**Background**

An assembly shop moves small metal workpieces between fixtures with pick-and-place slides and light robots. Each workpiece has a conical dimple in two opposite sides and must be held by these dimples. The shop needs a pneumatic angular two-jaw gripper for the job. It should also serve other work with the shop's own attachments.

**Goals**

- Carry 0.37 kg, clamped at the dimples with about ten times its weight at 0.5 MPa.
- Take dimpled workpieces up to 12 mm across. With the dimple contacts removed, the fingers take workpieces from 10 to 30 mm.
- Both fingers move in step.
- One finger works beside a locating rib. Its last 2 mm must fit a gap 7 mm wide.
- Run at 120 cycles a minute.
- The dimple contacts wear, and must be changed with hand tools on the machine.

**Constraints**

- Air at 0.25 to 0.6 MPa through one line, M5 x 0.8. The fingers close under air and open when it is vented.
- At most 65 x 38 x 105 mm over everything, fingers in any position, without the air fitting. At most 400 g.
- Existing mountings, heights from the rear end:
  - rear: 26 mm spigot, 1.5 mm high, and two M6 at opposite corners of a 40 x 22 mm rectangle
  - both broad faces: two M6, 36 mm apart at 30 mm, also open for M5 through bolts
  - one narrow face: two M6, 22 mm apart at 36.5 mm
- Attachments use two M5 threads, 12 mm apart, through each finger.
- Optional slide-in position switches, 6.2 mm wide and up to 5 mm high, need about 3 mT.
- Indoor use, with some oil mist.
- 2,000 a year, at a works cost of no more than €70.

# The design

Heights are from the rear end of the body. Forces at 0.5 MPa are for rating, and forces at 0.6 MPa are for strength.

**1. What the grip asks of the air**

The workpiece weighs 0.37 x 9.81 = 3.6 N, so the clamp force is about 36 N. I put the dimple contacts 30 mm above the finger pivots, so each finger needs 36 x 0.030 = 1.08 N·m after friction and after the opening spring has taken its share.

**2. Two pistons in one bore**

Air enters between two opposed pistons. Piston B moves back and pulls the inner arms of both jaws, 12.5 mm from their pivots. Piston A moves forward and pushes a roller in each jaw's heel, 8.5 mm out. Both moments close the jaws.

- The bore is 25 mm and the rod 14 mm, which leaves a ring of 337 mm². The thrust is 168 N on each piston, or 202 N at 0.6 MPa.
- Each jaw gets 84 x (12.5 + 8.5) = 1.76 N·m. The spring takes about 0.35, which leaves 1.41. The rating then needs 77% efficiency with the fingers upright, and up to about 85% where they lean most.
- At 0.25 MPa about 0.5 N·m is left before friction, so the jaws should still close.

Two alternatives lose:

- *One piston pulling the inner arms.* It needs 2 x 1.76 / 0.0125 = 282 N, hence a bore of about 30.2 mm. The broad-face M6 threads are 36 mm apart, so their inner edges lie 15 mm from the axis and leave no wall where that bore passes them.
- *The same two pistons in a 20 mm bore.* The ring falls to 160 mm² and the net moment to about 0.5 N·m.

**3. Keeping the fingers in step without scrubbing**

One 3 mm centre pin in the forked rod drives both inner arms, so neither jaw can run ahead. The arms are 4 mm thick and lie side by side in the rod's 9 mm slot. Each has its own 7 mm roller, because the two forks turn their rollers in opposite directions. A bare pin in the forks would be simpler, but it would slide under load 120 times a minute.

The heels carry 7.5 mm rollers on bought 3 mm needles, which roll on piston A's flat carrier. The walls of the 12.1 mm jaw slot shut the needles in.

The jaws swing from 15° open to 5° past upright. That takes 4.44 mm of piston B and 2.83 mm of piston A.

**4. Opening on one air line**

A spring of 1.2 mm wire gives 45 N open and 60 N fully closed. I estimate the vented seals' drag at 10 N, and up to 30 N after a long dwell.

The spring runs 34.3 mm up inside the hollow rod. Placed wholly behind piston B, the same spring would lengthen the gripper from 94 to about 128 mm, against the limit of 105.

**5. Stops at both ends**

- Open: piston B's hub meets piston A through a 1.5 mm rubber bumper.
- Closed, with contacts fitted and no workpiece: the points meet after about 13° of the 20° swing.
- Closed, with bare fingers: piston B lands on the rear cap. Piston A still pushes the heels, so this is the worst case for two pieces. Each pivot carries 101 + 71 = 172 N, and the cap 202 + 2 x 71 = about 344 N.

**6. Fingers for dimples and for a narrow gap**

Each finger is 10 x 12 mm, with M5 threads at 18 and 30 mm above its pivot. M5 pointed screws in the outer threads hold the dimples, each locked by a nut and a spring washer. They are stainless 303 and left soft, as cheap wearing parts.

One finger is tapered on its outer side from 21.5 mm up, which leaves about 5.4 mm of width 2 mm below the tip. The other stays square, so its screw head has a flat seat.

The points are 19 and 16.5 mm long, for workpieces 12 mm across. Beside the rib the jaws may open by only about 3.5°, so each narrower width gets its own pair there, with each point longer by half the difference from 12 mm: 21 and 18.5 mm for a workpiece 8 mm across. Only the length changes on the drawing. At 3.5° short of fully open, the 12 mm pair stands 10.3 mm apart, so it comes free from up to (12 - 10.3) / 2 = about 0.8 mm inside each side.

**7. Processes at 2,000 a year**

- *Jaws, 42CrMo4.* The arm is offset, so a jaw turned half a turn fits the other side. One investment casting therefore serves both, 4,000 a year, and only the taper differs. Milling from solid would start with a block of 26.5 x 12 x 44.6 mm, about 110 g, for a jaw of roughly 40 g. The cost aim decides for casting. The roots are hardened and the fork flanks ground.
- *Body, 6063-T6.* An extruded profile brings both switch grooves, whose 6.4 mm chambers lie behind 5.4 mm mouths. From solid, each would need a long undercut. The body is sawn, machined and hard anodised for the seals.
- *Piston A, 7075-T6.* Turned, with the flange milled down to the carrier, then hard anodised against the rollers.
- *Piston B and rear cap, 6061-T6.* Turned in one chucking each and anodised.
- *Rod, stainless 303.* Turned, forked and polished for its seal.
- *Pivot pins, stainless 420; rollers and centre pin, C45.* Turned, hardened and ground.
- *Spring.* Coiled from piano wire.
- *Bumper and label.* Cut from NBR sheet and PET film.

**8. Bought parts, air and switches**

Bought parts are the lip seals, O-ring, needles, cone-point set screws, E-ring, retaining ring, magnet ring, breather plug, nuts and washers. The seals are nitrile because of the oil mist.

The air port meets the bore at 23.5 mm, inside the 3 mm gap between the vented pistons. A second port at 10 mm lets the spring room breathe through a filter. An outside 3/2 valve and throttle control the air. The valve keeps its position without current and has a check valve ahead of it, so that the jaws stay shut when the current or the supply fails. The manual makes both valves a condition of use. There is no wiring inside; switch cables leave along the grooves.

**Putting it together**

1. Fit both seals to piston A and slide it onto the rod from the threaded end, up the cone.
2. Add the bumper. Screw on piston B with thread locker, then fit its seal and magnet.
3. Stack the centre rollers in the fork, drop the centre pin through and clip on the E-ring.
4. Lower this group into the body from the jaw end.
5. Fit the heel rollers and needles to the jaws.
6. Hook each jaw over its centre roller and push in its pivot pin. Lock the pin with a set screw and thread locker.
7. From the rear, insert the spring and the sealed cap. Hold the cap down against 45 N and seat the retaining ring.
8. Fit the breather, label, pointed screws, washers and nuts.

**Servicing it**

- Before any work on the gripper, support the workpiece, switch the 3/2 valve to vent and take the workpiece out. Then shut off the supply and take the air hose off the gripper. If the supply is shut off first, the check valve keeps the jaws under air. Even after venting it traps air ahead of the 3/2 valve, which could shut the jaws on a hand if the hose stayed on and the valve were switched.
- The points change with spanners while the gripper stays mounted.
- The spring and the cap seal come out from the rear. Hold the cap against the spring's 45 N while taking out the retaining ring, then let it out slowly.
- For the piston seals, take out the spring first, so that it can't push the pistons out, and then the jaws.

**Check against the brief**

| Target | Verdict |
|---|---|
| 0.37 kg at about ten times its weight | To be tested: 1.41 N·m before friction; 1.08 needed with the fingers upright, about 1.17 on the widest workpiece, and up to about 1.2 on narrow ones with longer points |
| Dimpled workpieces to 12 mm | Met: about 14 mm between open points |
| Bare fingers, 10 to 30 mm | Met: about 9 to 34 mm near the tips |
| Fingers in step | Met: one shared centre pin |
| Tip in a 7 mm gap | Met at rest: about 5.4 mm across the finger; a long opening swing needs more room. Leaning 11 to 15°, the finger takes at most 4.8 mm, and the 2.2 mm left allows about 3.5°, but the widest workpiece takes 2° plus the depth of its dimples, and with the same points narrower ones take more. Beside the rib each width of workpiece therefore has its own pair of points, long enough to free it within that swing; as this moves a point only about 2 mm, the depth of the dimples must be checked before the gripper is released for work there |
| 120 cycles a minute | To be tested: 44 ms a stroke at an estimated 100 mm/s |
| Contacts changed on the machine | Met: heads and nuts are 8 mm across flats, and each point unscrews outward once its nut is off |
| Closes from 0.25 MPa, opens when vented | To be tested for seal drag |
| 65 x 38 x 105 mm | Met: about 57.5 x 33.7 x 93.8 mm at the widest and highest positions |
| 400 g | Met by estimate: 326 g |
| Mountings, attachment threads, air thread | Met: rear recess 26 H9 with two M6 at 40 x 22 mm; broad faces M6, 36 mm apart at 30 mm, with 5.1 mm cores for M5 bolts; narrow face M6, 22 mm apart at 36.5 mm; fingers M5, 12 mm apart; air port M5 x 0.8; the 0.1 mm label must be peeled off before mounting on its broad face |
| Switches | They fit: chambers 6.4 mm wide and 5.2 mm high for switches of 6.2 and 5 mm; an estimated 4.5 mT, against about 3 needed, is to be tested |
| Oil mist | Nitrile seals chosen; life to be tested |
| €70 | Not costed, and to be added up from suppliers' prices before release; the shared casting, the extruded profile and the single-chucking turned parts serve it |

Trade-offs I accept, the first only with its remedy:

- A loss of air drops the workpiece, which could hit someone. When the supply or the current fails, the check valve and the 3/2 valve hold the jaws shut, for a time to be tested before the gripper is released. They can't help when the hose tears, and protection from that is still missed: a guard round the gripper's path must stop what falls. Its size, place and strength have to be worked out from the path and speed of the shop's slide or robot, and it must stand before the gripper is released.
- The jaw slot has no dust cover.
- The points lean by up to about 13° on the widest workpiece, and about as far on narrower ones beside the rib, and meet about 0.5 mm off centre.
- The tapered finger's screw head bears on one edge only.
- M5 through bolts block the switch grooves at 30 mm. That leaves 27.5 mm free from the rear end, and the chosen switch's length must be checked against it before the two are used together.

The model doesn't have the guard.

design.py (build123d, millimetres) builds the pieces and their assembly, and ends with product, the parts list, where each made piece names the folder of its shop programs. Its other words: bodies: what moves as one, the first standing still; joins: how the copies of a body hold; joints: a tree, each at 0 in the pose drawn; after: joints that move first; holds_by: the pair that keeps a setting, or hand, or load; flexible: thin and springy; stops: copies that meet at the end of a range; loops: pins that close a linkage; followers: pushed along until they touch; springs: their two ends; order: each copy with the way it comes from, and how far; show: about six seconds of the product at work; stands: false if it is held, hung or bolted down; mounted: what a wall, door or bench holds; comes_out: pulls right out; along: threaded on before the wire is fixed; yearly: how many are made in a year; spec: the ratings, loads, sizes and flows of such a product; turn: leaves its place by turning; drives: what moves each axis; tools: tool points with their payload.

FILE: design.py
"""Single-acting angular two-jaw air gripper, 25 mm bore, drawn vented with its jaws open.

Air between the two pistons closes the jaws: piston B pulls their inner arms and piston A pushes
their heels. The spring in the hollow rod opens them.
"""

from math import asin, atan, cos, hypot, radians, sin, tan

from build123d import *


# Travel of each jaw from upright, outward positive
OPEN_ANGLE = 15
SHUT_ANGLE = -5

# Body
BODY_W = 52
BODY_T = 33.6
BODY_H = 60
BODY_CORNER_R = 0.5
BODY_TOP_CHAMFER = 0.7
SLOT_W = 12.1
SLOT_FLOOR = 38.5
BORE_D = 25  # H8 once anodised
RELIEF_D = 26
SLOT_CHAMFER = 0.3  # leads the pistons and the jaws in
LEAD_IN_ANGLE = 30  # cones that lead the seals into the bore
RECESS_D = 26  # locating recess 26 H9, 1.5 deep, which runs on as the cap's seat
RECESS_CHAMFER = 0.5  # leads the cap, its ring and the machine's spigot in
GROOVE_MOUTH = 5.4
GROOVE_W = 6.4  # takes a slide-in position switch, 6.2 wide and up to 5 high
GROOVE_H = 5.2  # the lips keep the switch on the floor, next to the magnet
GROOVE_DEPTH = 10
GROOVE_R = 0.2
HOLE_CHAMFER = 0.2

# Hard anodising. Half of it grows outward, so each fitting diameter is cut clear of its size by one thickness
BODY_COAT = 0.03
PISTON_A_COAT = 0.025

# Mounting threads M6 x 1 on four faces
MOUNT_D = 6
MOUNT_PITCH = 1
MOUNT_CORE = 5.1  # passes an M5 through bolt
MOUNT_DEPTH = 12  # of full thread, for the longest bolt
MOUNT_Y = 11
FACE_MOUNT_X = 18
FACE_MOUNT_Z = 30
SIDE_MOUNT_Z = 36.5
SIDE_MOUNT_DEPTH = 10  # of full thread
REAR_MOUNT_X = 20
TAP_LEAD = 2  # tapped beyond the full thread, so that the longest bolt clamps before it meets the run-out
TAP_RUNOUT = 4  # drilled beyond the full thread of a blind hole

# Threads M5 x 0.8: air ports, set screws and finger holes
M5_D = 5
M5_PITCH = 0.8
M5_CORE = 4.2
PORT_Z = 23.5
VENT_Z = 10
PORT_Y = 9
PORT_DEPTH = 5.5
PORT_CORE_DEPTH = 7
PASSAGE_D = 2
PASSAGE_DEPTH = 19
SET_SCREW_L = 8
SET_SCREW_TIP_D = 1.25  # ISO 4027, 90 degree cone

# Pivots
PIVOT_X = 12.5
PIVOT_Z = 55.5
PIVOT_D = 5
PIVOT_L = 33.2
PIN_PLAY = 0.03
PIN_CHAMFER = 0.3
PIN_VEE_DEPTH = 0.5  # a 90 degree groove, in which the set screw's cone centres and locks the pin
PIN_VEE_FLOOR = 1

# Jaws, upright and about the pivot, with x outward
JAW_T = 12
FINGER_W = 10
FINGER_TIP = 38
FINGER_HOLES = (18, 30)
JAW_CHAMFER = 0.5
STEP_Z = 11  # the finger's milled faces end here
STEP_H = 0.2
BACK_STEP_H = 0.5
BACK_RUNOUT = 1.5
NECK_ANGLE = 125  # where the neck meets the hub
HUB_R = 5.5
ROOT_TOP = 7
HEEL_X = 11.5
HEEL_R = 0.8
ROOT_FILLET = 3
HEEL_SLOT_W = 8
HEEL_SLOT_TOP = 2
HEEL_SLOT_GAP = 0.4  # round the side roller, which leaves a web of over 2.5 beside the pivot bore
HEEL_SLOT_ANGLE = 20  # the roof rises toward the mouth
CAST_FILLET = 0.8
ARM_L = 15
ARM_T = 4
ARM_GAP = 0.5
ARM_FILLET = 2
FORK_X = 11  # centre of the fork's round end, where the ground flanks run out clear of the roller
FORK_PLAY = 0.06
FORK_LEAD_IN = 0.5
TAPER_FROM = 21.5
TAPER_TIP = 37.5
TAPER_TIP_W = 4.8
TAPER_R = 4  # at both ends of the taper

# Rollers
SIDE_ROLLER_D = 7.5
SIDE_ROLLER_L = 7.4
AXLE_X = 8.5
AXLE_Z = -3.6
NEEDLE_D = 3
NEEDLE_L = 11.8  # a slip fit in the heel, shut in by the walls of the jaw slot
CENTRE_ROLLER_D = 7
CENTRE_ROLLER_L = 4.4
ROLLER_CHAMFER = 0.3

# Rear cap and its DIN 472 retaining ring
RING_Z = 1.8
RING_T = 1.2
RING_GROOVE_D = 27.2
RING_GROOVE_W = 1.3
CAP_FLANGE_T = 1.2
CAP_END_PLAY = 0.2  # room to seat the ring; the spring takes it up
CAP_SEAL = (22.5, 1.5)  # bore and cord
CAP_GLAND_D = 22.6
CAP_GLAND_W = 2
CAP_GLAND_Z = 2.5
CAP_FLOOR = 2.5

# Pistons, with greased pneumatic lip seals. All lips face the air between the pistons, and relax when it is vented
PISTON_PLAY = 0.1
SEAL_H = 2.8
SEAL_FLARE = 0.15  # by which each free lip stands past its gland
GLAND_D = 21  # JIS B 2406 gland P21
ROD_GLAND_D = 18  # JIS B 2406 gland P14
GLAND_W = 3.2
GLAND_LAND = 1.2
EDGE = 0.3  # lead-in chamfer on turned pieces
PISTON_B_Z = 13
PISTON_B_H = 9.5
PISTON_HUB_D = 20  # lengthens the thread and carries the bumper
PISTON_HUB_H = 6
SKIRT_D = 24  # lets the spring room breathe
MAGNET_ID = 17  # gives about 4.5 mT in the middle of a switch
MAGNET_H = 3
MAGNET_Z = 1
BUMPER_T = 1.5
POCKET_D = 21.5  # takes the hub, with room for the air round it
POCKET_DEPTH = 4.5
ROD_GLAND_Z = 10
BOSS_D = 20
BOSS_FILLET = 9
CARRIER_D = 47.5
CARRIER_W = 11.6
CARRIER_T = 5.7
CARRIER_CUT = 6

# Piston rod
ROD_D = 14
ROD_PLAY = 0.06
ROD_THREAD_D = 12  # M12 x 1
ROD_THREAD_PITCH = 1
ROD_THREAD_L = 12.3  # with its relief
ROD_RELIEF_D = 10.5
ROD_RELIEF_W = 1.6
ROD_PILOT_L = 3  # with its cone
ROD_CONE_L = 1.5  # leads the rod seal on from the threaded end
ROD_CONE_ANGLE = 15
THREAD_CHAMFER = 0.7
ROD_HEAD = 4  # above the centre pin
ROD_TOP_CHAMFER = 0.4
ROD_SLOT_W = 9
ROD_SLOT_DEPTH = 12.5

# Centre pin and its DIN 6799 E-ring
CENTRE_PIN_D = 3
PIN_HEAD_D = 5
PIN_HEAD_T = 1
PIN_SEAT_D = 5.5
PIN_SEAT_Y = 6
CLIP_GROOVE_D = 1.9
CLIP_GROOVE_W = 0.55
CLIP_D = 4.5
CLIP_T = 0.5
PIN_TAIL = 1
PIN_END_PLAY = 0.15

# Opening spring: 45 N open and 60 N shut, against about 10 N of drag from the vented seals, 30 N after a dwell
SPRING_D = 7.6
SPRING_WIRE = 1.2
SPRING_COILS = 24
SPRING_FITTED = 42
SPRING_FREE = 55.5
SPRING_HOLE_D = 8

# Pointed screws M5 with their nuts and spring washers
LONG_SCREW_L = 19
SHORT_SCREW_L = 16.5
SCREW_POINT = 3
SCREW_POINT_D = 0.8
SCREW_RELIEF_D = 3.9  # thread relief under the head
SCREW_RELIEF_W = 1.6
HEX_AF = 8
HEX_FACE_D = 7.8
SCREW_HEAD_H = 3.5
NUT_H = 3.2
NUT_TURNS = (15, 30)  # how each stands when tight
WASHER = (5.1, 9.2, 1.2)  # bore, outside, thickness
WASHER_SPLIT = 0.4

# Vent plug
VENT_THREAD_L = 4
VENT_HEAD_H = 3.5

# Blank label
LABEL_W = 35
LABEL_H = 22
LABEL_T = 0.1
LABEL_R = 2
LABEL_Z = 11.7

ON_FLOOR = (Align.CENTER, Align.CENTER, Align.MIN)
HANGING = (Align.CENTER, Align.CENTER, Align.MAX)


def on_jaw(x, z, angle=OPEN_ANGLE):
    """Where a point of the right jaw lies in the product, as x and z."""
    a = radians(angle)
    return PIVOT_X + x * cos(a) + z * sin(a), PIVOT_Z - x * sin(a) + z * cos(a)


# Sizes that follow from the linkage
SWING = OPEN_ANGLE - SHUT_ANGLE
CENTRE_Z = PIVOT_Z + PIVOT_X * tan(radians(OPEN_ANGLE))
STROKE_B = PIVOT_X * (tan(radians(OPEN_ANGLE)) - tan(radians(SHUT_ANGLE)))
ROLLER_X, ROLLER_Z = on_jaw(AXLE_X, AXLE_Z)
STROKE_A = on_jaw(AXLE_X, AXLE_Z, SHUT_ANGLE)[1] - ROLLER_Z
LEAD_IN = (RELIEF_D - BORE_D) / 2 / tan(radians(LEAD_IN_ANGLE))
PISTON_D = BORE_D - PISTON_PLAY
PISTON_B_L = PISTON_B_H + PISTON_HUB_H
PISTON_B_GLAND_Z = PISTON_B_H - GLAND_LAND - GLAND_W
BUMPER_Z = PISTON_B_Z + PISTON_B_L
PISTON_A_Z = BUMPER_Z + BUMPER_T - POCKET_DEPTH
PISTON_A_GLAND_Z = POCKET_DEPTH + GLAND_LAND
PISTON_A_L = round(ROLLER_Z - SIDE_ROLLER_D / 2 - PISTON_A_Z, 2)
ROD_Z = BUMPER_Z - ROD_PILOT_L - ROD_THREAD_L
ROD_CONE_D = ROD_D - ROD_PLAY - 2 * ROD_CONE_L * tan(radians(ROD_CONE_ANGLE))
ROD_L = round(CENTRE_Z + ROD_HEAD - ROD_Z, 2)
CAP_Z = RING_Z + RING_T
CAP_H = round(PISTON_B_Z - STROKE_B - CAP_Z, 2)
CAP_SEAT_Z = CAP_Z + CAP_FLANGE_T + CAP_END_PLAY
SPRING_Z = CAP_Z + CAP_FLOOR
ROD_HOLE_DEPTH = SPRING_Z + SPRING_FITTED - ROD_Z
PIN_GRIP = PIN_SEAT_Y + ROD_D / 2 + PIN_END_PLAY
PIN_L = PIN_GRIP + CLIP_GROOVE_W + PIN_TAIL
NECK_Z = ROOT_TOP + ARM_FILLET
FORK_W = CENTRE_ROLLER_D + FORK_PLAY
FACE_TAP_DEPTH = (BODY_T - GROOVE_W) / 2 + TAP_LEAD  # tapped through into the switch groove
SET_SCREW_DEPTH = BODY_W / 2 - PIVOT_X  # tapped as far as the pin's axis
SET_SCREW_CORE_DEPTH = SET_SCREW_DEPTH + 2 * M5_PITCH
SET_SCREW_CONE = (M5_D - SET_SCREW_TIP_D) / 2
PIN_VEE_D = PIVOT_D - PIN_PLAY - 2 * PIN_VEE_DEPTH
TAPER_SLOPE = (FINGER_W - TAPER_TIP_W) / (TAPER_TIP - TAPER_FROM)
TIP_HOLE = FINGER_HOLES[1]
TAPER_SEAT = FINGER_W / 2 - TAPER_SLOPE * (TIP_HOLE - HEX_FACE_D / 2 - TAPER_FROM)
REAR_MOUNTS = [(s * REAR_MOUNT_X, s * MOUNT_Y) for s in (1, -1)]


def drilled(d, depth):
    """A drilled hole with its 118 degree point, from z = 0 down."""
    with BuildPart(mode=Mode.PRIVATE) as hole:
        with BuildSketch(Plane.XZ):
            Polygon((0, 0), (0, -depth - 0.3 * d), (d / 2, -depth), (d / 2, 0), align=None)
        revolve(axis=Axis.Z)
    return hole.part


def chamfered(d, depth, lead=HOLE_CHAMFER):
    """A thread or a reamed seat with a chamfered mouth, from z = 0 down."""
    with BuildPart(mode=Mode.PRIVATE) as hole:
        with BuildSketch(Plane.XZ):
            Polygon((0, 0), (0, -depth), (d / 2, -depth), (d / 2, -lead), (d / 2 + lead, 0), align=None)
        revolve(axis=Axis.Z)
    return hole.part


def annulus(inner, outer, z, width):
    """A plain ring about the z axis, from z up: the room of a turned groove."""
    with BuildPart(mode=Mode.PRIVATE) as ring:
        with BuildSketch(Plane.XY.offset(z)):
            Circle(outer / 2)
            Circle(inner / 2, mode=Mode.SUBTRACT)
        extrude(amount=width)
    return ring.part


def rims(builder, d, *heights):
    """The circular edges of one diameter at these heights."""
    return [e for e in builder.edges().filter_by(GeomType.CIRCLE)
            if abs(e.radius - d / 2) < 1e-3 and any(abs(e.arc_center.Z - z) < 1e-3 for z in heights)]


def body_section():
    """The extruded profile, with a switch groove in each narrow face."""
    with BuildSketch(mode=Mode.PRIVATE) as section:
        RectangleRounded(BODY_W, BODY_T, BODY_CORNER_R)
        with PolarLocations(BODY_W / 2 - GROOVE_DEPTH, 2):
            Rectangle(GROOVE_DEPTH, GROOVE_MOUTH, align=(Align.MIN, Align.CENTER), mode=Mode.SUBTRACT)
            Rectangle(GROOVE_H, GROOVE_W, align=(Align.MIN, Align.CENTER), mode=Mode.SUBTRACT)
        fillet([v for v in section.vertices() if abs(v.Y) < GROOVE_W], GROOVE_R)
    return section.sketch


def make_body():
    rear = Plane((0, 0, 0), x_dir=(1, 0, 0), z_dir=(0, 0, -1))
    front = Plane((0, -BODY_T / 2, 0), x_dir=(1, 0, 0), z_dir=(0, -1, 0))
    back = Plane((0, BODY_T / 2, 0), x_dir=(-1, 0, 0), z_dir=(0, 1, 0))
    right = Plane((BODY_W / 2, 0, 0), x_dir=(0, 1, 0), z_dir=(1, 0, 0))
    left = Plane((-BODY_W / 2, 0, 0), x_dir=(0, -1, 0), z_dir=(-1, 0, 0))
    with BuildPart() as body:
        extrude(body_section(), amount=BODY_H)

        # Chamfers along the broad faces, and the jaw slot with its lead-in
        with Locations(*[Location((0, s * BODY_T / 2, BODY_H), (45, 0, 0)) for s in (1, -1)]):
            Box(BODY_W, BODY_TOP_CHAMFER * 2**0.5, BODY_TOP_CHAMFER * 2**0.5, mode=Mode.SUBTRACT)
        with Locations((0, 0, SLOT_FLOOR)):
            Box(BODY_W, SLOT_W, BODY_H, align=ON_FLOOR, mode=Mode.SUBTRACT)
        with Locations(*[Location((0, s * SLOT_W / 2, BODY_H), (45, 0, 0)) for s in (1, -1)]):
            Box(BODY_W, SLOT_CHAMFER * 2**0.5, SLOT_CHAMFER * 2**0.5, mode=Mode.SUBTRACT)

        # Cap seat, cylinder bore, relief between the cheeks and ring groove
        with BuildSketch(Plane.XZ):
            Polygon((0, 0), (RECESS_D / 2 + RECESS_CHAMFER, 0), (RECESS_D / 2, RECESS_CHAMFER),
                    (RECESS_D / 2, CAP_SEAT_Z), (BORE_D / 2, CAP_SEAT_Z + LEAD_IN),
                    (BORE_D / 2, SLOT_FLOOR - LEAD_IN), (RELIEF_D / 2, SLOT_FLOOR),
                    (RELIEF_D / 2, BODY_H - SLOT_CHAMFER), (RELIEF_D / 2 + SLOT_CHAMFER, BODY_H),
                    (0, BODY_H), align=None)
        revolve(axis=Axis.Z, mode=Mode.SUBTRACT)
        add(annulus(BORE_D, RING_GROOVE_D, RING_Z, RING_GROOVE_W), mode=Mode.SUBTRACT)

        # Broad faces: pivot holes and mounting threads
        with Locations(front, back):
            with Locations((PIVOT_X, PIVOT_Z), (-PIVOT_X, PIVOT_Z)):
                add(chamfered(PIVOT_D, BODY_T / 2), mode=Mode.SUBTRACT)
            with Locations((FACE_MOUNT_X, FACE_MOUNT_Z), (-FACE_MOUNT_X, FACE_MOUNT_Z)):
                add(chamfered(MOUNT_D, FACE_TAP_DEPTH), mode=Mode.SUBTRACT)
                Cylinder(MOUNT_CORE / 2, BODY_T / 2, align=HANGING, mode=Mode.SUBTRACT)

        # Mounting threads of the rear end and of one narrow face
        with Locations(rear), Locations(*[(x, -y) for x, y in REAR_MOUNTS]):
            add(chamfered(MOUNT_D, MOUNT_DEPTH + TAP_LEAD), mode=Mode.SUBTRACT)
            add(drilled(MOUNT_CORE, MOUNT_DEPTH + TAP_RUNOUT), mode=Mode.SUBTRACT)
        with Locations(right), Locations((MOUNT_Y, SIDE_MOUNT_Z), (-MOUNT_Y, SIDE_MOUNT_Z)):
            add(chamfered(MOUNT_D, SIDE_MOUNT_DEPTH + TAP_LEAD), mode=Mode.SUBTRACT)
            add(drilled(MOUNT_CORE, SIDE_MOUNT_DEPTH + TAP_RUNOUT), mode=Mode.SUBTRACT)

        # Set screw threads in the label-side cheek
        with Locations(right.location * Pos(-MOUNT_Y, PIVOT_Z), left.location * Pos(MOUNT_Y, PIVOT_Z)):
            add(chamfered(M5_D, SET_SCREW_DEPTH), mode=Mode.SUBTRACT)
            add(drilled(M5_CORE, SET_SCREW_CORE_DEPTH), mode=Mode.SUBTRACT)

        # Air port and vent port M5 x 0.8, each with its passage to the bore
        with Locations(left), Locations((-PORT_Y, PORT_Z), (-PORT_Y, VENT_Z)):
            add(chamfered(M5_D, PORT_DEPTH), mode=Mode.SUBTRACT)
            add(drilled(M5_CORE, PORT_CORE_DEPTH), mode=Mode.SUBTRACT)
            add(drilled(PASSAGE_D, PASSAGE_DEPTH), mode=Mode.SUBTRACT)
    return body.part


def jaw_outline(tapered=False, stock=0):
    """Finger, heel and hub from the side. The casting has stock on the finger's faces and tip."""
    outer, inner = FINGER_W / 2 + stock, -FINGER_W / 2 - STEP_H
    root, runout = (outer + BACK_STEP_H, ROOT_TOP), (outer, STEP_Z + BACK_RUNOUT)
    tip = TAPER_TIP if tapered else FINGER_TIP + stock
    neck = (HUB_R * cos(radians(NECK_ANGLE)), HUB_R * sin(radians(NECK_ANGLE)))
    lobe_r = HEEL_X - AXLE_X
    axle = Vector(AXLE_X, AXLE_Z)
    lean = (HUB_R - lobe_r) / axle.length
    under = axle.normalized() * lean + Vector(AXLE_Z, -AXLE_X).normalized() * (1 - lean**2) ** 0.5
    back = [(outer, TAPER_FROM), (TAPER_TIP_W - outer, tip)] if tapered else [(outer, tip)]
    face = [(-outer, tip), (-outer, STEP_Z + stock), (inner, STEP_Z)] if stock else [(inner, tip)]
    with BuildSketch(mode=Mode.PRIVATE) as outline:
        with BuildLine():
            Polyline((HEEL_X, AXLE_Z), (HEEL_X, ROOT_TOP), root, (outer + BACK_STEP_H, STEP_Z), runout,
                     *back, *face, (inner, NECK_Z), neck)
            ThreePointArc(neck, (-HUB_R, 0), under * HUB_R)
            Line(under * HUB_R, axle + under * lobe_r)
            RadiusArc(axle + under * lobe_r, (HEEL_X, AXLE_Z), -lobe_r)
        make_face()
        fillet([outline.vertices().sort_by_distance(p)[0] for p in (root, runout, neck)], ROOT_FILLET)
        fillet(outline.vertices().sort_by_distance((HEEL_X, ROOT_TOP))[0], HEEL_R)
        chamfer(outline.vertices().sort_by_distance(face[0])[0], JAW_CHAMFER)
        if tapered:
            fillet([outline.vertices().sort_by_distance(p)[0] for p in back], TAPER_R)
        else:
            chamfer(outline.vertices().sort_by_distance(back[-1])[0], JAW_CHAMFER)
    return outline.sketch


def heel_slot():
    """The cast room of the side roller, which wraps it on the pivot's side."""
    radius = SIDE_ROLLER_D / 2 + HEEL_SLOT_GAP
    roof = [(x, HEEL_SLOT_TOP + (x - HEEL_X) * tan(radians(HEEL_SLOT_ANGLE))) for x in (AXLE_X - radius, 3 * HEEL_X)]
    with BuildPart(mode=Mode.PRIVATE) as slot:
        with BuildSketch(Plane.XZ) as room:
            Polygon(*[(x, -HEEL_X) for x, _ in roof], *reversed(roof), align=None)
            fillet(room.vertices().sort_by_distance(roof[0])[0], radius)
        extrude(amount=HEEL_SLOT_W / 2, both=True)
        fillet(slot.faces().filter_by(Axis.Y).edges(), CAST_FILLET)
    return slot.part


def jaw_form(tapered=False, stock=0):
    """A jaw without its holes; with stock it is the investment casting that both jaws are cut from."""
    outline = jaw_outline(tapered, stock)
    with BuildPart(mode=Mode.PRIVATE) as jaw:
        extrude(Plane.XZ * outline, amount=JAW_T / 2 + stock, both=True)
        chamfer(jaw.faces().filter_by(Axis.Y).edges(), JAW_CHAMFER)

        # Forked inner arm, to one side of the middle so that the two arms overlap.
        # The R0.5 that the cutter leaves where it meets the hub isn't drawn
        root = -FINGER_W / 2 - STEP_H
        with BuildSketch(Plane.XZ.offset(-ARM_GAP / 2 + stock)) as arm:
            Polygon((0, -HUB_R), (0, NECK_Z), (root, NECK_Z), (root - ARM_FILLET, ROOT_TOP),
                    (-ARM_L, ROOT_TOP), (-ARM_L, -HUB_R), align=None)
            with Locations((root - ARM_FILLET, NECK_Z)):
                Circle(ARM_FILLET, mode=Mode.SUBTRACT)
            with Locations((-ARM_L, 0)):
                SlotCenterToCenter(2 * (ARM_L - FORK_X), FORK_W - 2 * stock, mode=Mode.SUBTRACT)
            chamfer(arm.vertices().group_by(Axis.X)[0].sort_by(Axis.Y)[1:3], FORK_LEAD_IN)
        extrude(amount=ARM_T + 2 * stock, dir=(0, 1, 0))

        add(heel_slot(), mode=Mode.SUBTRACT)
    return jaw.part


def finished_jaw(tapered):
    with BuildPart() as jaw:
        add(jaw_form(tapered))

        # Milled gripping face
        with Locations((-FINGER_W / 2, 0, STEP_Z)):
            Box(FINGER_W, 2 * JAW_T, FINGER_TIP, align=(Align.MAX, Align.CENTER, Align.MIN), mode=Mode.SUBTRACT)

        # Pivot bore and needle seats, chamfered on both sides
        with Locations(Plane.XZ.offset(JAW_T / 2)):
            add(chamfered(PIVOT_D, JAW_T), mode=Mode.SUBTRACT)
            with Locations((AXLE_X, AXLE_Z)):
                add(chamfered(NEEDLE_D + PIN_PLAY, JAW_T), mode=Mode.SUBTRACT)
        with Locations(Plane.ZX.offset(JAW_T / 2)):
            add(chamfered(PIVOT_D, JAW_T), mode=Mode.SUBTRACT)
            with Locations((AXLE_Z, AXLE_X)):
                add(chamfered(NEEDLE_D + PIN_PLAY, JAW_T), mode=Mode.SUBTRACT)

        # Two M5 x 0.8 threads for attachments
        with Locations(*[Location((s * FINGER_W / 2, 0, z), (0, s * 90, 0)) for s in (1, -1) for z in FINGER_HOLES]):
            add(chamfered(M5_D, FINGER_W), mode=Mode.SUBTRACT)
    return jaw.part


def make_square_jaw():
    return finished_jaw(tapered=False)


def make_tapered_jaw():
    return finished_jaw(tapered=True)


def make_pivot_pin():
    with BuildPart() as pin:
        Cylinder((PIVOT_D - PIN_PLAY) / 2, PIVOT_L)
        chamfer(pin.edges().filter_by(GeomType.CIRCLE), PIN_CHAMFER)
        with BuildSketch(Plane.XZ), Locations((PIN_VEE_D / 2, MOUNT_Y)):
            floor, flank = PIN_VEE_FLOOR / 2, 2 * PIN_VEE_DEPTH
            Polygon((0, floor), (0, -floor), (flank, -floor - flank), (flank, floor + flank), align=None)
        revolve(axis=Axis.Z, mode=Mode.SUBTRACT)
    return pin.part


def roller(d, length, bore):
    with BuildPart() as ring:
        Cylinder(d / 2, length)
        Hole(bore / 2)
        chamfer(ring.edges().filter_by(GeomType.CIRCLE), ROLLER_CHAMFER)
    return ring.part


def make_side_roller():
    return roller(SIDE_ROLLER_D, SIDE_ROLLER_L, NEEDLE_D + PIN_PLAY)  # runs on a bought needle


def make_centre_roller():
    return roller(CENTRE_ROLLER_D, CENTRE_ROLLER_L, CENTRE_PIN_D)


def make_centre_pin():
    with BuildPart() as pin:
        Cylinder(PIN_HEAD_D / 2, PIN_HEAD_T, align=HANGING)
        Cylinder((CENTRE_PIN_D - PIN_PLAY) / 2, PIN_L, align=ON_FLOOR)
        chamfer(rims(pin, CENTRE_PIN_D - PIN_PLAY, PIN_L) + rims(pin, PIN_HEAD_D, -PIN_HEAD_T), PIN_CHAMFER)
        add(annulus(CLIP_GROOVE_D, PIN_HEAD_D, PIN_GRIP, CLIP_GROOVE_W), mode=Mode.SUBTRACT)
    return pin.part


def carrier_outline():
    """A bar that runs in the jaw slot, with a boss round the rod; its ends lie beyond the turned flange."""
    with BuildSketch(mode=Mode.PRIVATE) as outline:
        Rectangle(BODY_W, CARRIER_W)
        Circle(BOSS_D / 2)
        fillet([v for v in outline.vertices() if abs(v.X) < BOSS_D / 2], BOSS_FILLET)
    return outline.sketch


def make_piston_a():
    under = PISTON_A_L - CARRIER_T
    bar = carrier_outline()
    with BuildPart() as piston:
        Cylinder(PISTON_D / 2, under, align=ON_FLOOR)
        with Locations((0, 0, under)):
            Cylinder(CARRIER_D / 2, CARRIER_T, align=ON_FLOOR)
        Hole(ROD_D / 2)
        Cylinder(POCKET_D / 2, POCKET_DEPTH, align=ON_FLOOR, mode=Mode.SUBTRACT)
        chamfer(rims(piston, PISTON_D, 0) + rims(piston, POCKET_D, 0) + rims(piston, ROD_D, POCKET_DEPTH, PISTON_A_L)
                + rims(piston, CARRIER_D, PISTON_A_L), EDGE)
        add(annulus(GLAND_D, BORE_D, PISTON_A_GLAND_Z, GLAND_W), mode=Mode.SUBTRACT)
        add(annulus(ROD_D - 1, ROD_GLAND_D, ROD_GLAND_Z, GLAND_W), mode=Mode.SUBTRACT)

        # The flange is milled down to the carrier
        with BuildSketch(Plane.XY.offset(PISTON_A_L)):
            Circle(CARRIER_D)
            add(bar, mode=Mode.SUBTRACT)
        extrude(amount=-CARRIER_CUT, mode=Mode.SUBTRACT)
    return piston.part


def make_piston_b():
    with BuildPart() as piston:
        Cylinder(PISTON_D / 2, PISTON_B_H, align=ON_FLOOR)
        Cylinder(PISTON_HUB_D / 2, PISTON_B_L, align=ON_FLOOR)
        add(annulus(SKIRT_D, BORE_D, 0, MAGNET_Z), mode=Mode.SUBTRACT)
        add(annulus(MAGNET_ID, BORE_D, MAGNET_Z, MAGNET_H), mode=Mode.SUBTRACT)
        add(annulus(GLAND_D, BORE_D, PISTON_B_GLAND_Z, GLAND_W), mode=Mode.SUBTRACT)
        with Locations((0, 0, PISTON_B_L)):
            CounterBoreHole(ROD_THREAD_D / 2, ROD_D / 2, ROD_PILOT_L)
        chamfer(rims(piston, SKIRT_D, 0) + rims(piston, PISTON_D, PISTON_B_H)
                + rims(piston, PISTON_HUB_D, PISTON_B_L) + rims(piston, ROD_D, PISTON_B_L), EDGE)
    return piston.part


def make_piston_rod():
    d = ROD_D - ROD_PLAY
    with BuildPart() as rod:
        Cylinder(ROD_THREAD_D / 2, ROD_THREAD_L, align=ON_FLOOR)
        with Locations((0, 0, ROD_THREAD_L)):
            Cone(ROD_CONE_D / 2, d / 2, ROD_CONE_L, align=ON_FLOOR)
        with Locations((0, 0, ROD_L)):
            Cylinder(d / 2, ROD_L - ROD_THREAD_L - ROD_CONE_L, align=HANGING)
        chamfer(rims(rod, ROD_THREAD_D, 0), THREAD_CHAMFER)
        chamfer(rims(rod, d, ROD_L), ROD_TOP_CHAMFER)
        add(annulus(ROD_RELIEF_D, ROD_D, ROD_THREAD_L - ROD_RELIEF_W, ROD_RELIEF_W), mode=Mode.SUBTRACT)
        Cylinder(SPRING_HOLE_D / 2, ROD_HOLE_DEPTH, align=ON_FLOOR, mode=Mode.SUBTRACT)
        chamfer(rims(rod, SPRING_HOLE_D, 0), EDGE)

        # Fork, with a lead-in for the rollers, the centre pin's hole and the seat of its head
        with Locations((0, 0, ROD_L)):
            Box(ROD_D, ROD_SLOT_W, ROD_SLOT_DEPTH, align=HANGING, mode=Mode.SUBTRACT)
        with Locations(*[Location((0, s * ROD_SLOT_W / 2, ROD_L), (45, 0, 0)) for s in (1, -1)]):
            Box(ROD_D, EDGE * 2**0.5, EDGE * 2**0.5, mode=Mode.SUBTRACT)
        with Locations(Location((0, ROD_D / 2, ROD_L - ROD_HEAD), (-90, 0, 0))):
            CounterBoreHole(CENTRE_PIN_D / 2, PIN_SEAT_D / 2, ROD_D / 2 - PIN_SEAT_Y)
    return rod.part


def make_rear_cap():
    with BuildPart() as cap:
        Cylinder((RECESS_D - PISTON_PLAY) / 2, CAP_FLANGE_T, align=ON_FLOOR)
        Cylinder(PISTON_D / 2, CAP_H, align=ON_FLOOR)
        add(annulus(CAP_GLAND_D, BORE_D, CAP_GLAND_Z, CAP_GLAND_W), mode=Mode.SUBTRACT)
        with Locations((0, 0, CAP_FLOOR)):
            Cylinder(SPRING_HOLE_D / 2, CAP_H, align=ON_FLOOR, mode=Mode.SUBTRACT)
        chamfer(rims(cap, PISTON_D, CAP_H) + rims(cap, SPRING_HOLE_D, CAP_H)
                + rims(cap, RECESS_D - PISTON_PLAY, CAP_FLANGE_T), EDGE)
    return cap.part


def tube(inner, outer, height):
    with BuildPart() as ring:
        Cylinder(outer / 2, height, align=ON_FLOOR)
        Hole(inner / 2)
    return ring.part


def make_spring():
    return tube(SPRING_D - 2 * SPRING_WIRE, SPRING_D, SPRING_FITTED)


def make_bumper():
    return tube(ROD_D, PISTON_HUB_D, BUMPER_T)


def make_magnet():
    return tube(MAGNET_ID, SKIRT_D, MAGNET_H)


def make_washer():
    """A split spring washer, pressed flat by its nut."""
    bore, outside, thickness = WASHER
    with BuildPart() as washer:
        with BuildSketch():
            Circle(outside / 2)
            Circle(bore / 2, mode=Mode.SUBTRACT)
            Rectangle(outside, WASHER_SPLIT, align=(Align.MIN, Align.CENTER), mode=Mode.SUBTRACT)
        extrude(amount=thickness)
    return washer.part


def lip_seal(inner, outer, heel_w=1.8, heel_h=1.4, lip_t=0.5, nose=0.3):
    """A Y section with its heel on z = 0 and its lips up."""
    # Seals are drawn at their free size, so that they overlap what they press on
    lip = (outer - inner) / 4 + SEAL_FLARE
    side = [(heel_w / 2, 0), (heel_w / 2, heel_h), (lip, SEAL_H - nose), (lip - SEAL_FLARE, SEAL_H),
            (lip - lip_t, SEAL_H), (heel_w / 2 - lip_t, heel_h)]
    with BuildPart() as seal:
        with BuildSketch(Plane.XZ), Locations(((inner + outer) / 4, 0)):
            Polygon(*side, *[(-r, z) for r, z in reversed(side)], align=None)
        revolve(axis=Axis.Z)
    return seal.part


def make_piston_seal():
    return lip_seal(GLAND_D, BORE_D)


def make_rod_seal():
    return lip_seal(ROD_D, ROD_GLAND_D)


def make_cap_seal():
    bore, cord = CAP_SEAL
    with BuildPart() as ring:
        Torus((bore + cord) / 2, cord / 2)
    return ring.part


def hexagon(height):
    """An 8 mm hexagon on z = 0, its corners turned off at 30 degrees on both ends."""
    face, rim = HEX_FACE_D / 2, HEX_AF * 0.6
    rise = (rim - face) * tan(radians(30))
    with BuildPart(mode=Mode.PRIVATE) as head:
        with BuildSketch():
            RegularPolygon(HEX_AF / 2, 6, major_radius=False)
        extrude(amount=height)
        with BuildSketch(Plane.XZ):
            Polygon((0, 0), (face, 0), (rim, rise), (rim, height - rise), (face, height), (0, height), align=None)
        revolve(axis=Axis.Z, mode=Mode.INTERSECT)
    return head.part


def pointed_screw(length):
    with BuildPart() as screw:
        add(hexagon(SCREW_HEAD_H))
        with BuildSketch(Plane.XZ):
            Polygon((0, 0), (0, -length), (SCREW_POINT_D / 2, -length), (M5_D / 2, SCREW_POINT - length),
                    (M5_D / 2, 0), align=None)
        revolve(axis=Axis.Z)
        add(annulus(SCREW_RELIEF_D, HEX_AF, -SCREW_RELIEF_W, SCREW_RELIEF_W), mode=Mode.SUBTRACT)
    return screw.part


def make_long_pointed_screw():
    return pointed_screw(LONG_SCREW_L)


def make_short_pointed_screw():
    return pointed_screw(SHORT_SCREW_L)


def make_nut():
    with BuildPart() as nut:
        add(hexagon(NUT_H))
        Hole(M5_D / 2)
    return nut.part


def make_vent_plug():
    with BuildPart() as plug:
        add(hexagon(VENT_HEAD_H))
        Cylinder(M5_D / 2, VENT_THREAD_L, align=HANGING)
        chamfer(rims(plug, M5_D, -VENT_THREAD_L), EDGE)
        Hole(PASSAGE_D / 2)  # the porous filter is drawn as an open hole
    return plug.part


def make_set_screw(key=2.5, socket=3):
    with BuildPart() as screw:
        Cylinder(M5_D / 2, SET_SCREW_L, align=HANGING)
        chamfer(rims(screw, M5_D, -SET_SCREW_L), SET_SCREW_CONE)
        with BuildSketch():
            RegularPolygon(key / 2, 6, major_radius=False)
        extrude(amount=-socket, mode=Mode.SUBTRACT)
    return screw.part


def make_needle():
    with BuildPart() as needle:
        Cylinder(NEEDLE_D / 2, NEEDLE_L)
        chamfer(needle.edges().filter_by(GeomType.CIRCLE), PIN_CHAMFER)
    return needle.part


def make_e_ring(mouth=1.6):
    with BuildPart() as clip:
        with BuildSketch():
            Circle(CLIP_D / 2)
            Circle(CLIP_GROOVE_D / 2, mode=Mode.SUBTRACT)
            Rectangle(CLIP_D, mouth, align=(Align.MIN, Align.CENTER), mode=Mode.SUBTRACT)
        extrude(amount=CLIP_T)
    return clip.part


def make_retaining_ring(back=2.8, ends=1.6, gap=5, lug_r=2, eye_d=2, lug_angle=24):
    with BuildPart() as ring:
        with BuildSketch():
            Circle(RING_GROOVE_D / 2)
            with Locations(((back - ends) / 2, 0)):
                Circle((RING_GROOVE_D - back - ends) / 2, mode=Mode.SUBTRACT)
            Rectangle(RING_GROOVE_D, gap + 2 * lug_r, align=(Align.MIN, Align.CENTER), mode=Mode.SUBTRACT)
            with PolarLocations(RECESS_D / 2 - lug_r, 2, -lug_angle, 2 * lug_angle, endpoint=True):
                Circle(lug_r)
                Circle(eye_d / 2, mode=Mode.SUBTRACT)
        extrude(amount=RING_T)
    return ring.part


def make_label():
    with BuildPart() as label:
        with BuildSketch():
            RectangleRounded(LABEL_W, LABEL_H, LABEL_R)
        extrude(amount=LABEL_T)
    return label.part

if __name__ == "__main__":
    pivot_pin, set_screw, needle = make_pivot_pin(), make_set_screw(), make_needle()
    side_roller, centre_roller, piston_seal = make_side_roller(), make_centre_roller(), make_piston_seal()
    washer, nut = make_washer(), make_nut()

    right = Location((PIVOT_X, 0, PIVOT_Z), (0, OPEN_ANGLE, 0))
    left = Rot(0, 0, 180) * right
    jaws = (left, right)
    across, lips_down = Rot(90, 0, 0), Pos(0, 0, GLAND_W) * Rot(180, 0, 0)
    inner_face = Location((-FINGER_W / 2, 0, TIP_HOLE), (0, -90, 0))
    set_screw_x = PIVOT_X + (PIN_VEE_D + SET_SCREW_TIP_D - PIN_VEE_FLOOR) / 2 + SET_SCREW_L

    assembly = Compound(children=[
        Location((0, 0, 0)) * make_body(),  # Body-1
        left * make_square_jaw(),  # Square jaw-1
        right * make_tapered_jaw(),  # Tapered jaw-1
        *[Location((s * PIVOT_X, 0, PIVOT_Z)) * across * pivot_pin for s in (-1, 1)],  # Pivot pin
        *[Location((s * set_screw_x, -MOUNT_Y, PIVOT_Z), (0, s * 90, 0)) * set_screw for s in (-1, 1)],  # Set screw
        *[jaw * Pos(AXLE_X, 0, AXLE_Z) * across * side_roller for jaw in jaws],  # Side roller
        *[jaw * Pos(AXLE_X, 0, AXLE_Z) * across * needle for jaw in jaws],  # Needle
        Location((0, 0, PISTON_A_Z)) * make_piston_a(),  # Piston A-1
        Location((0, 0, PISTON_A_Z + PISTON_A_GLAND_Z)) * lips_down * piston_seal,  # Piston seal-1
        Location((0, 0, PISTON_A_Z + ROD_GLAND_Z)) * lips_down * make_rod_seal(),  # Rod seal-1
        Location((0, 0, PISTON_B_Z)) * make_piston_b(),  # Piston B-1
        Location((0, 0, PISTON_B_Z + PISTON_B_GLAND_Z)) * piston_seal,  # Piston seal-2
        Location((0, 0, PISTON_B_Z + MAGNET_Z)) * make_magnet(),  # Magnet-1
        Location((0, 0, BUMPER_Z)) * make_bumper(),  # Bumper-1
        Location((0, 0, ROD_Z)) * make_piston_rod(),  # Piston rod-1
        *[Location((0, s * ROD_SLOT_W / 4, CENTRE_Z)) * across * centre_roller for s in (-1, 1)],  # Centre roller
        Location((0, PIN_SEAT_Y, CENTRE_Z)) * across * make_centre_pin(),  # Centre pin-1
        Location((0, PIN_SEAT_Y - PIN_GRIP, CENTRE_Z)) * across * Rot(0, 0, -90) * make_e_ring(),  # E-ring-1
        Location((0, 0, SPRING_Z)) * make_spring(),  # Spring-1
        Location((0, 0, CAP_Z)) * make_rear_cap(),  # Rear cap-1
        Location((0, 0, CAP_Z + CAP_GLAND_Z + CAP_GLAND_W / 2)) * make_cap_seal(),  # Cap seal-1
        Location((0, 0, RING_Z)) * make_retaining_ring(),  # Retaining ring-1
        Location((-BODY_W / 2, PORT_Y, VENT_Z), (0, -90, 0)) * make_vent_plug(),  # Vent plug-1
        Location((0, -BODY_T / 2, LABEL_Z)) * across * make_label(),  # Label-1
        left * Location((FINGER_W / 2, 0, TIP_HOLE), (0, 90, 0)) * make_long_pointed_screw(),  # Long pointed screw-1
        right * Location((TAPER_SEAT, 0, TIP_HOLE), (0, 90, 0)) * make_short_pointed_screw(),  # Short pointed screw-1
        *[jaw * inner_face * washer for jaw in jaws],  # Washer
        *[jaw * inner_face * Pos(0, 0, WASHER[2]) * Rot(0, 0, a) * nut for jaw, a in zip(jaws, NUT_TURNS)],  # Nut
    ])

THRUST = 168  # N at 0.5 MPa on the ring between bore and rod
PEAK_THRUST = 202  # N at 0.6 MPa
GRIP_MOMENT = 1080  # N mm on each jaw at 0.5 MPa: 1410 from both pistons against the spring, less friction
PEAK_GRIP = 57  # N at the points at 0.6 MPa, without friction

# The stroke at which the screw points meet
POINT_REACH = {"left": LONG_SCREW_L - FINGER_W / 2, "right": SHORT_SCREW_L - TAPER_SEAT}
POINT_X, POINT_Z = sum(POINT_REACH.values()) / 2, TIP_HOLE - SCREW_POINT_D / 2
POINTS_MEET = PIVOT_Z + PIVOT_X * tan(atan(POINT_X / POINT_Z) - asin(PIVOT_X / hypot(POINT_X, POINT_Z))) - CENTRE_Z

# The angles that take each nut off its point, and then each screw out and clear of its finger
TAKEN_OFF = {f"{name} {part}": round(360 * travel / M5_PITCH) for name, reach in POINT_REACH.items()
             for part, travel in (("nut", reach - FINGER_W / 2 - WASHER[2]), ("point", reach + FINGER_W))}
Y_AXIS = [0, 1, 0]
UP, DOWN = [0, 0, 1], [0, 0, -1]
SIDES = (("left", -1, 1, "Square jaw-1", "Long pointed screw-1"),
         ("right", 1, 2, "Tapered jaw-1", "Short pointed screw-1"))


def outward(side, angle=OPEN_ANGLE):
    """The direction across a finger, away from the middle."""
    return Vector(side * cos(radians(angle)), 0, -sin(radians(angle)))


def tip_hole(side):
    """The mouth of the outer thread in a finger's gripping face."""
    x, z = on_jaw(-FINGER_W / 2, TIP_HOLE)
    return [side * x, 0, z]


product = {
    "name": "Angular two-jaw air gripper, 25 mm bore, single acting",
    "yearly": 2000,
    "pieces": {
        "Body": {"folder": "body", "material": "aluminium 6063-T6", "finish": "#615d54 anodised aluminium"},
        "Square jaw": {"folder": "square_jaw", "material": "alloy steel 42CrMo4", "finish": "blackened steel",
                       "threads": [{"male": False, "d": M5_D, "pitch": M5_PITCH, "from": [-FINGER_W / 2, 0, z],
                                    "to": [FINGER_W / 2, 0, z]} for z in FINGER_HOLES]},
        "Tapered jaw": {"folder": "tapered_jaw", "material": "alloy steel 42CrMo4", "finish": "blackened steel",
                        "threads": [{"male": False, "d": M5_D, "pitch": M5_PITCH, "from": [-FINGER_W / 2, 0, z],
                                     "to": [FINGER_W / 2 - TAPER_SLOPE * max(z - TAPER_FROM, 0), 0, z]}
                                    for z in FINGER_HOLES]},
        "Pivot pin": {"folder": "pivot_pin", "material": "stainless steel 420", "finish": "#6e6a64 steel"},
        "Side roller": {"folder": "side_roller", "material": "steel C45", "finish": "steel"},
        "Centre roller": {"folder": "centre_roller", "material": "steel C45", "finish": "steel"},
        "Centre pin": {"folder": "centre_pin", "material": "steel C45", "finish": "steel"},
        "Piston A": {"folder": "piston_a", "material": "aluminium 7075-T6", "finish": "#bdbba8 anodised aluminium"},
        "Piston B": {"folder": "piston_b", "material": "aluminium 6061-T6", "finish": "#bdbba8 anodised aluminium",
                     "threads": [{"male": False, "d": ROD_THREAD_D, "pitch": ROD_THREAD_PITCH, "from": [0, 0, 0],
                                  "to": [0, 0, PISTON_B_L - ROD_PILOT_L]}]},
        "Piston rod": {"folder": "piston_rod", "material": "stainless steel 303", "finish": "stainless steel",
                       "threads": [{"male": True, "d": ROD_THREAD_D, "pitch": ROD_THREAD_PITCH, "from": [0, 0, 0],
                                    "to": [0, 0, ROD_THREAD_L - ROD_RELIEF_W]}]},
        "Rear cap": {"folder": "rear_cap", "material": "aluminium 6061-T6", "finish": "anodised aluminium"},
        "Spring": {"folder": "spring", "material": "spring steel", "finish": "zinc steel"},
        "Bumper": {"folder": "bumper", "material": "rubber NBR", "finish": "#c9a24a rubber"},
        "Label": {"folder": "label", "material": "PET", "finish": "white plastic"},
        "Long pointed screw": {"folder": "long_pointed_screw", "material": "stainless steel 303",
                               "finish": "stainless steel",
                               "threads": [{"male": True, "d": M5_D, "pitch": M5_PITCH, "from": [0, 0, -SCREW_RELIEF_W],
                                            "to": [0, 0, SCREW_POINT - LONG_SCREW_L]}]},
        "Short pointed screw": {"folder": "short_pointed_screw", "material": "stainless steel 303",
                                "finish": "stainless steel",
                                "threads": [{"male": True, "d": M5_D, "pitch": M5_PITCH, "from": [0, 0, -SCREW_RELIEF_W],
                                             "to": [0, 0, SCREW_POINT - SHORT_SCREW_L]}]},
        "Set screw": {"bought": "socket set screw with cone point, ISO 4027 M5 x 8, 45H",
                      "material": "alloy steel 42CrMo4", "finish": "blackened steel", "grams": 0.8,
                      "threads": [{"male": True, "d": M5_D, "pitch": M5_PITCH, "from": [0, 0, 0],
                                   "to": [0, 0, SET_SCREW_CONE - SET_SCREW_L]}]},
        "Needle": {"bought": "needle roller DIN 5402 3 x 11.8, hardened and ground",
                   "material": "bearing steel 100Cr6", "finish": "steel", "grams": 0.65},
        "E-ring": {"bought": "DIN6799 1.9"},
        "Piston seal": {"bought": "low-friction pneumatic lip seal, mini-Y 21 x 25 x 2.8", "material": "rubber NBR",
                        "finish": "black rubber", "grams": 0.35},
        "Rod seal": {"bought": "low-friction pneumatic lip seal, mini-Y 14 x 18 x 2.8", "material": "rubber NBR",
                     "finish": "black rubber", "grams": 0.25},
        "Cap seal": {"bought": "ORING 22.5x1.5", "material": "rubber NBR"},
        "Magnet": {"bought": "rubber-bonded ferrite magnet ring 24 x 17 x 3, split", "material": "rubber NBR",
                   "finish": "dark brown rubber", "grams": 2.4},
        "Retaining ring": {"bought": "internal circlip DIN 472 26 x 1.2", "material": "spring steel",
                           "finish": "nickel", "grams": 1.6, "flexible": True},
        "Vent plug": {"bought": "breather plug M5 with filter", "material": "brass C360", "finish": "nickel",
                      "grams": 2, "threads": [{"male": True, "d": M5_D, "pitch": M5_PITCH, "from": [0, 0, 0],
                                               "to": [0, 0, -VENT_THREAD_L]}]},
        "Washer": {"bought": "split lock washer M5, DIN 127 B", "material": "stainless steel 304",
                   "finish": "stainless steel", "grams": 0.4},
        "Nut": {"bought": "hexagon nut M5, JIS B 1181 type 3", "material": "stainless steel 304",
                "finish": "stainless steel", "grams": 0.9,
                "threads": [{"male": False, "d": M5_D, "pitch": M5_PITCH, "from": [0, 0, 0], "to": [0, 0, NUT_H]}]},
    },
    "bodies": {
        "body": ["Body-1"],
        "piston B": ["Piston B-1", "Piston rod-1", "Piston seal-2", "Magnet-1", "Bumper-1", "Centre pin-1",
                     "E-ring-1"],
        "piston A": ["Piston A-1", "Piston seal-1", "Rod seal-1"],
        **{f"{name} jaw": [jaw, f"Needle-{n}", f"Washer-{n}"] for name, _, n, jaw, _ in SIDES},
        **{f"{name} nut": [f"Nut-{n}"] for name, _, n, *_ in SIDES},
        **{f"{name} point": [screw] for name, *_, screw in SIDES},
        **{f"{name} side roller": [f"Side roller-{n}"] for name, _, n, *_ in SIDES},
        **{f"{name} centre roller": [f"Centre roller-{n}"] for name, _, n, *_ in SIDES},
    },
    "joins": [
        ["Label-1", "Body-1", "glue"],
        ["Piston rod-1", "Piston B-1", "glue"],  # thread locker, which also seals the thread
        *[[f"Set screw-{n}", "Body-1", "glue"] for n in (1, 2)],  # thread locker
    ],
    "joints": [
        # The pointed screws are attachments. Fitted, they end an empty stroke at POINTS_MEET, after 13 of the
        # 20 degrees. The range and its stops are those of the bare fingers, with screws, nuts and washers taken off
        {"name": "grip", "type": "slide", "on": "body", "moves": "piston B", "at": [0, 0, BUMPER_Z], "axis": UP,
         "range": [-STROKE_B, 0], "after": TAKEN_OFF},
        {"name": "carrier", "type": "slide", "on": "body", "moves": "piston A", "at": [0, 0, PISTON_A_Z],
         "axis": UP, "range": [0, STROKE_A]},
        *[{"name": f"{name} jaw", "type": "hinge", "on": "body", "moves": f"{name} jaw",
           "at": [s * PIVOT_X, 0, PIVOT_Z], "axis": [0, -s, 0], "range": [0, SWING]} for name, s, *_ in SIDES],
        *[{"name": f"{name} side roller", "type": "hinge", "on": f"{name} jaw", "moves": f"{name} side roller",
           "at": [s * ROLLER_X, 0, ROLLER_Z], "axis": Y_AXIS} for name, s, *_ in SIDES],
        *[{"name": f"{name} centre roller", "type": "hinge", "on": "piston B", "moves": f"{name} centre roller",
           "at": [0, s * ROD_SLOT_W / 4, CENTRE_Z], "axis": Y_AXIS} for name, s, *_ in SIDES],
        # Each point is set with a spanner and locked by its nut and spring washer
        *[{"name": f"{name} point", "type": "screw", "on": f"{name} jaw", "moves": f"{name} point",
           "at": tip_hole(s), "axis": outward(s), "pitch": M5_PITCH, "range": [0, TAKEN_OFF[f"{name} point"]],
           "comes_out": True, "after": {f"{name} nut": TAKEN_OFF[f"{name} nut"]},
           "holds_by": [f"Nut-{n}", f"Washer-{n}"]} for name, s, n, *_ in SIDES],
        *[{"name": f"{name} nut", "type": "screw", "on": f"{name} point", "moves": f"{name} nut",
           "at": tip_hole(s), "axis": -outward(s), "pitch": M5_PITCH, "range": [0, TAKEN_OFF[f"{name} nut"]],
           "comes_out": True} for name, s, *_ in SIDES],
    ],
    "loops": [{"between": [f"{name} jaw", f"{name} centre roller"], "type": "slot", "along": outward(s),
               "at": [0, s * ROD_SLOT_W / 4, CENTRE_Z], "axis": Y_AXIS} for name, s, *_ in SIDES],
    # The closing air holds the carrier against both side rollers, and they push it back; one is named
    "followers": [{"joint": "carrier", "between": ["Piston A-1", "Side roller-2"], "toward": 1}],
    "stops": [
        {"joint": "grip", "at": 0, "between": ["Bumper-1", "Piston A-1"]},
        {"joint": "grip", "at": -STROKE_B, "between": ["Piston B-1", "Rear cap-1"]},
    ],
    "springs": [{"copy": "Spring-1", "from": ["body", [0, 0, SPRING_Z]],
                 "to": ["piston B", [0, 0, SPRING_Z + SPRING_FITTED]]}],
    # Supply: air at 0.25 to 0.6 MPa from an outside 3/2 valve to the M5 port. The gripper has no electrics;
    # its magnet works the optional 24 V switches that slide into the grooves.
    # The one chamber drives both pistons with the same thrust. An outside throttle sets the speed, an estimate
    "drives": [{"joint": joint, "by": ["Body-1", piston], "rated": THRUST, "peak": PEAK_THRUST, "speed": speed}
               for joint, piston, speed in (("grip", "Piston B-1", 100), ("carrier", "Piston A-1", 60))],
    "tools": [{"on": "Body-1", "at": [0, 0, PIVOT_Z + TIP_HOLE], "payload_kg": 0.37}],
    "order": [
        {"put": ["Body-1"]},
        {"group": "front piston", "steps": [
            {"put": ["Piston A-1"]},
            {"put": ["Piston seal-1"], "from": DOWN, "travel": 10},
            {"put": ["Rod seal-1"], "from": DOWN, "travel": 15},
        ]},
        {"group": "pistons", "steps": [
            {"put": ["Piston rod-1"]},
            # The rod seal clears the thread and goes up the cone heel first; it never reaches the fork
            {"put": ["@front piston"], "from": DOWN, "travel": 40},
            {"put": ["Bumper-1"], "from": DOWN, "travel": 20},
            {"put": ["Piston B-1"], "from": DOWN, "travel": 20},
            {"put": ["Piston seal-2"], "from": DOWN, "travel": 15},
            {"put": ["Magnet-1"], "from": DOWN, "travel": 10},
            # The group now lies with the pin's seat upward. The first roller stands on the fork's lower cheek and
            # the second on the first; the pin drops through them, and hangs by its head while the E-ring goes on
            {"put": ["Centre roller-1"], "from": UP, "travel": 12},
            {"put": ["Centre roller-2"], "from": UP, "travel": 12},
            {"put": ["Centre pin-1"], "from": Y_AXIS, "travel": 25},
            {"put": ["E-ring-1"], "from": UP, "travel": 10},
        ]},
        {"put": ["@pistons"], "from": UP, "travel": 55},
        *[step for name, s, n, jaw, _ in SIDES for step in (
            {"group": f"{name} jaw", "steps": [
                {"put": [jaw]},
                {"put": [f"Side roller-{n}"], "from": outward(s), "travel": 15},
                {"put": [f"Needle-{n}"], "from": Y_AXIS, "travel": 15},
            ]},
            {"put": [f"@{name} jaw"], "turn": {"at": [0, 0, CENTRE_Z], "axis": [0, -s, 0], "angle": OPEN_ANGLE},
             "from": [s, 0, 0], "travel": 35},
            {"put": [f"Pivot pin-{n}"], "from": [0, -1, 0], "travel": 40},
            {"put": [f"Set screw-{n}"], "from": [s, 0, 0], "travel": 15},
        )],
        {"put": ["Spring-1"], "from": DOWN, "travel": 45},
        {"group": "cap", "steps": [
            {"put": ["Rear cap-1"]},
            {"put": ["Cap seal-1"], "from": UP, "travel": 8},
        ]},
        # A pusher through the open ring keeps the cap down on the spring until the ring is in its groove
        {"put": ["@cap"], "from": DOWN, "travel": 15},
        {"put": ["Retaining ring-1"], "from": DOWN, "travel": 8},
        {"put": ["Vent plug-1"], "from": [-1, 0, 0], "travel": 10},
        {"put": ["Label-1"], "from": [0, -1, 0], "travel": 10},
        *[step for _, s, n, _, screw in SIDES for step in (
            {"put": [screw], "from": outward(s), "travel": 25},
            {"put": [f"Washer-{n}"], "path": [outward(s) * -10.5, [0, -20, 0]]},
            {"put": [f"Nut-{n}"], "path": [outward(s) * -9.5, [0, -20, 0]]},
        )],
    ],
    "show": [
        {"move": {"grip": POINTS_MEET}, "seconds": 1.5},
        {"move": {"grip": POINTS_MEET}, "seconds": 1},
        {"move": {"grip": 0}, "seconds": 1.5},
        *[{"move": {"grip": stroke}, "seconds": 0.5} for stroke in (POINTS_MEET, 0, POINTS_MEET, 0)],
    ],
    "stands": False,
    "mounted": ["Body-1"],
    "spec": {
        "grams": 326,
        "size": [None, BODY_T, 93],
        "mates": [["Body-1", "M6"], ["Body-1", "M5"], ["Square jaw-1", "M5"], ["Tapered jaw-1", "M5"]],
        # Both pistons drive and both jaws press with this moment; one of each is named
        "work": [{"drive": "grip", "by": "fluid", "out": "right jaw", "travel": SWING, "newtons": GRIP_MOMENT,
                  "rated": THRUST}],
        "loads": [{"in": "Body-1", "bar": 6},
                  *[{"on": jaw, "newtons": PEAK_GRIP, "way": outward(s), "at": tip_hole(s)}
                    for _, s, _, jaw, _ in SIDES]],
        "flows": [{"of": "air", "bar": 6, "in": [1 - BODY_W / 2, PORT_Y, PORT_Z],
                   "out": [(PISTON_HUB_D + BORE_D) / 4, 0, PORT_Z], "bore": 1.5},
                  {"of": "air", "bar": 0, "in": [-1 - BODY_W / 2, PORT_Y, VENT_Z],
                   "out": [(SPRING_D + BORE_D) / 4, 0, VENT_Z], "bore": 1.5}],
    },
}
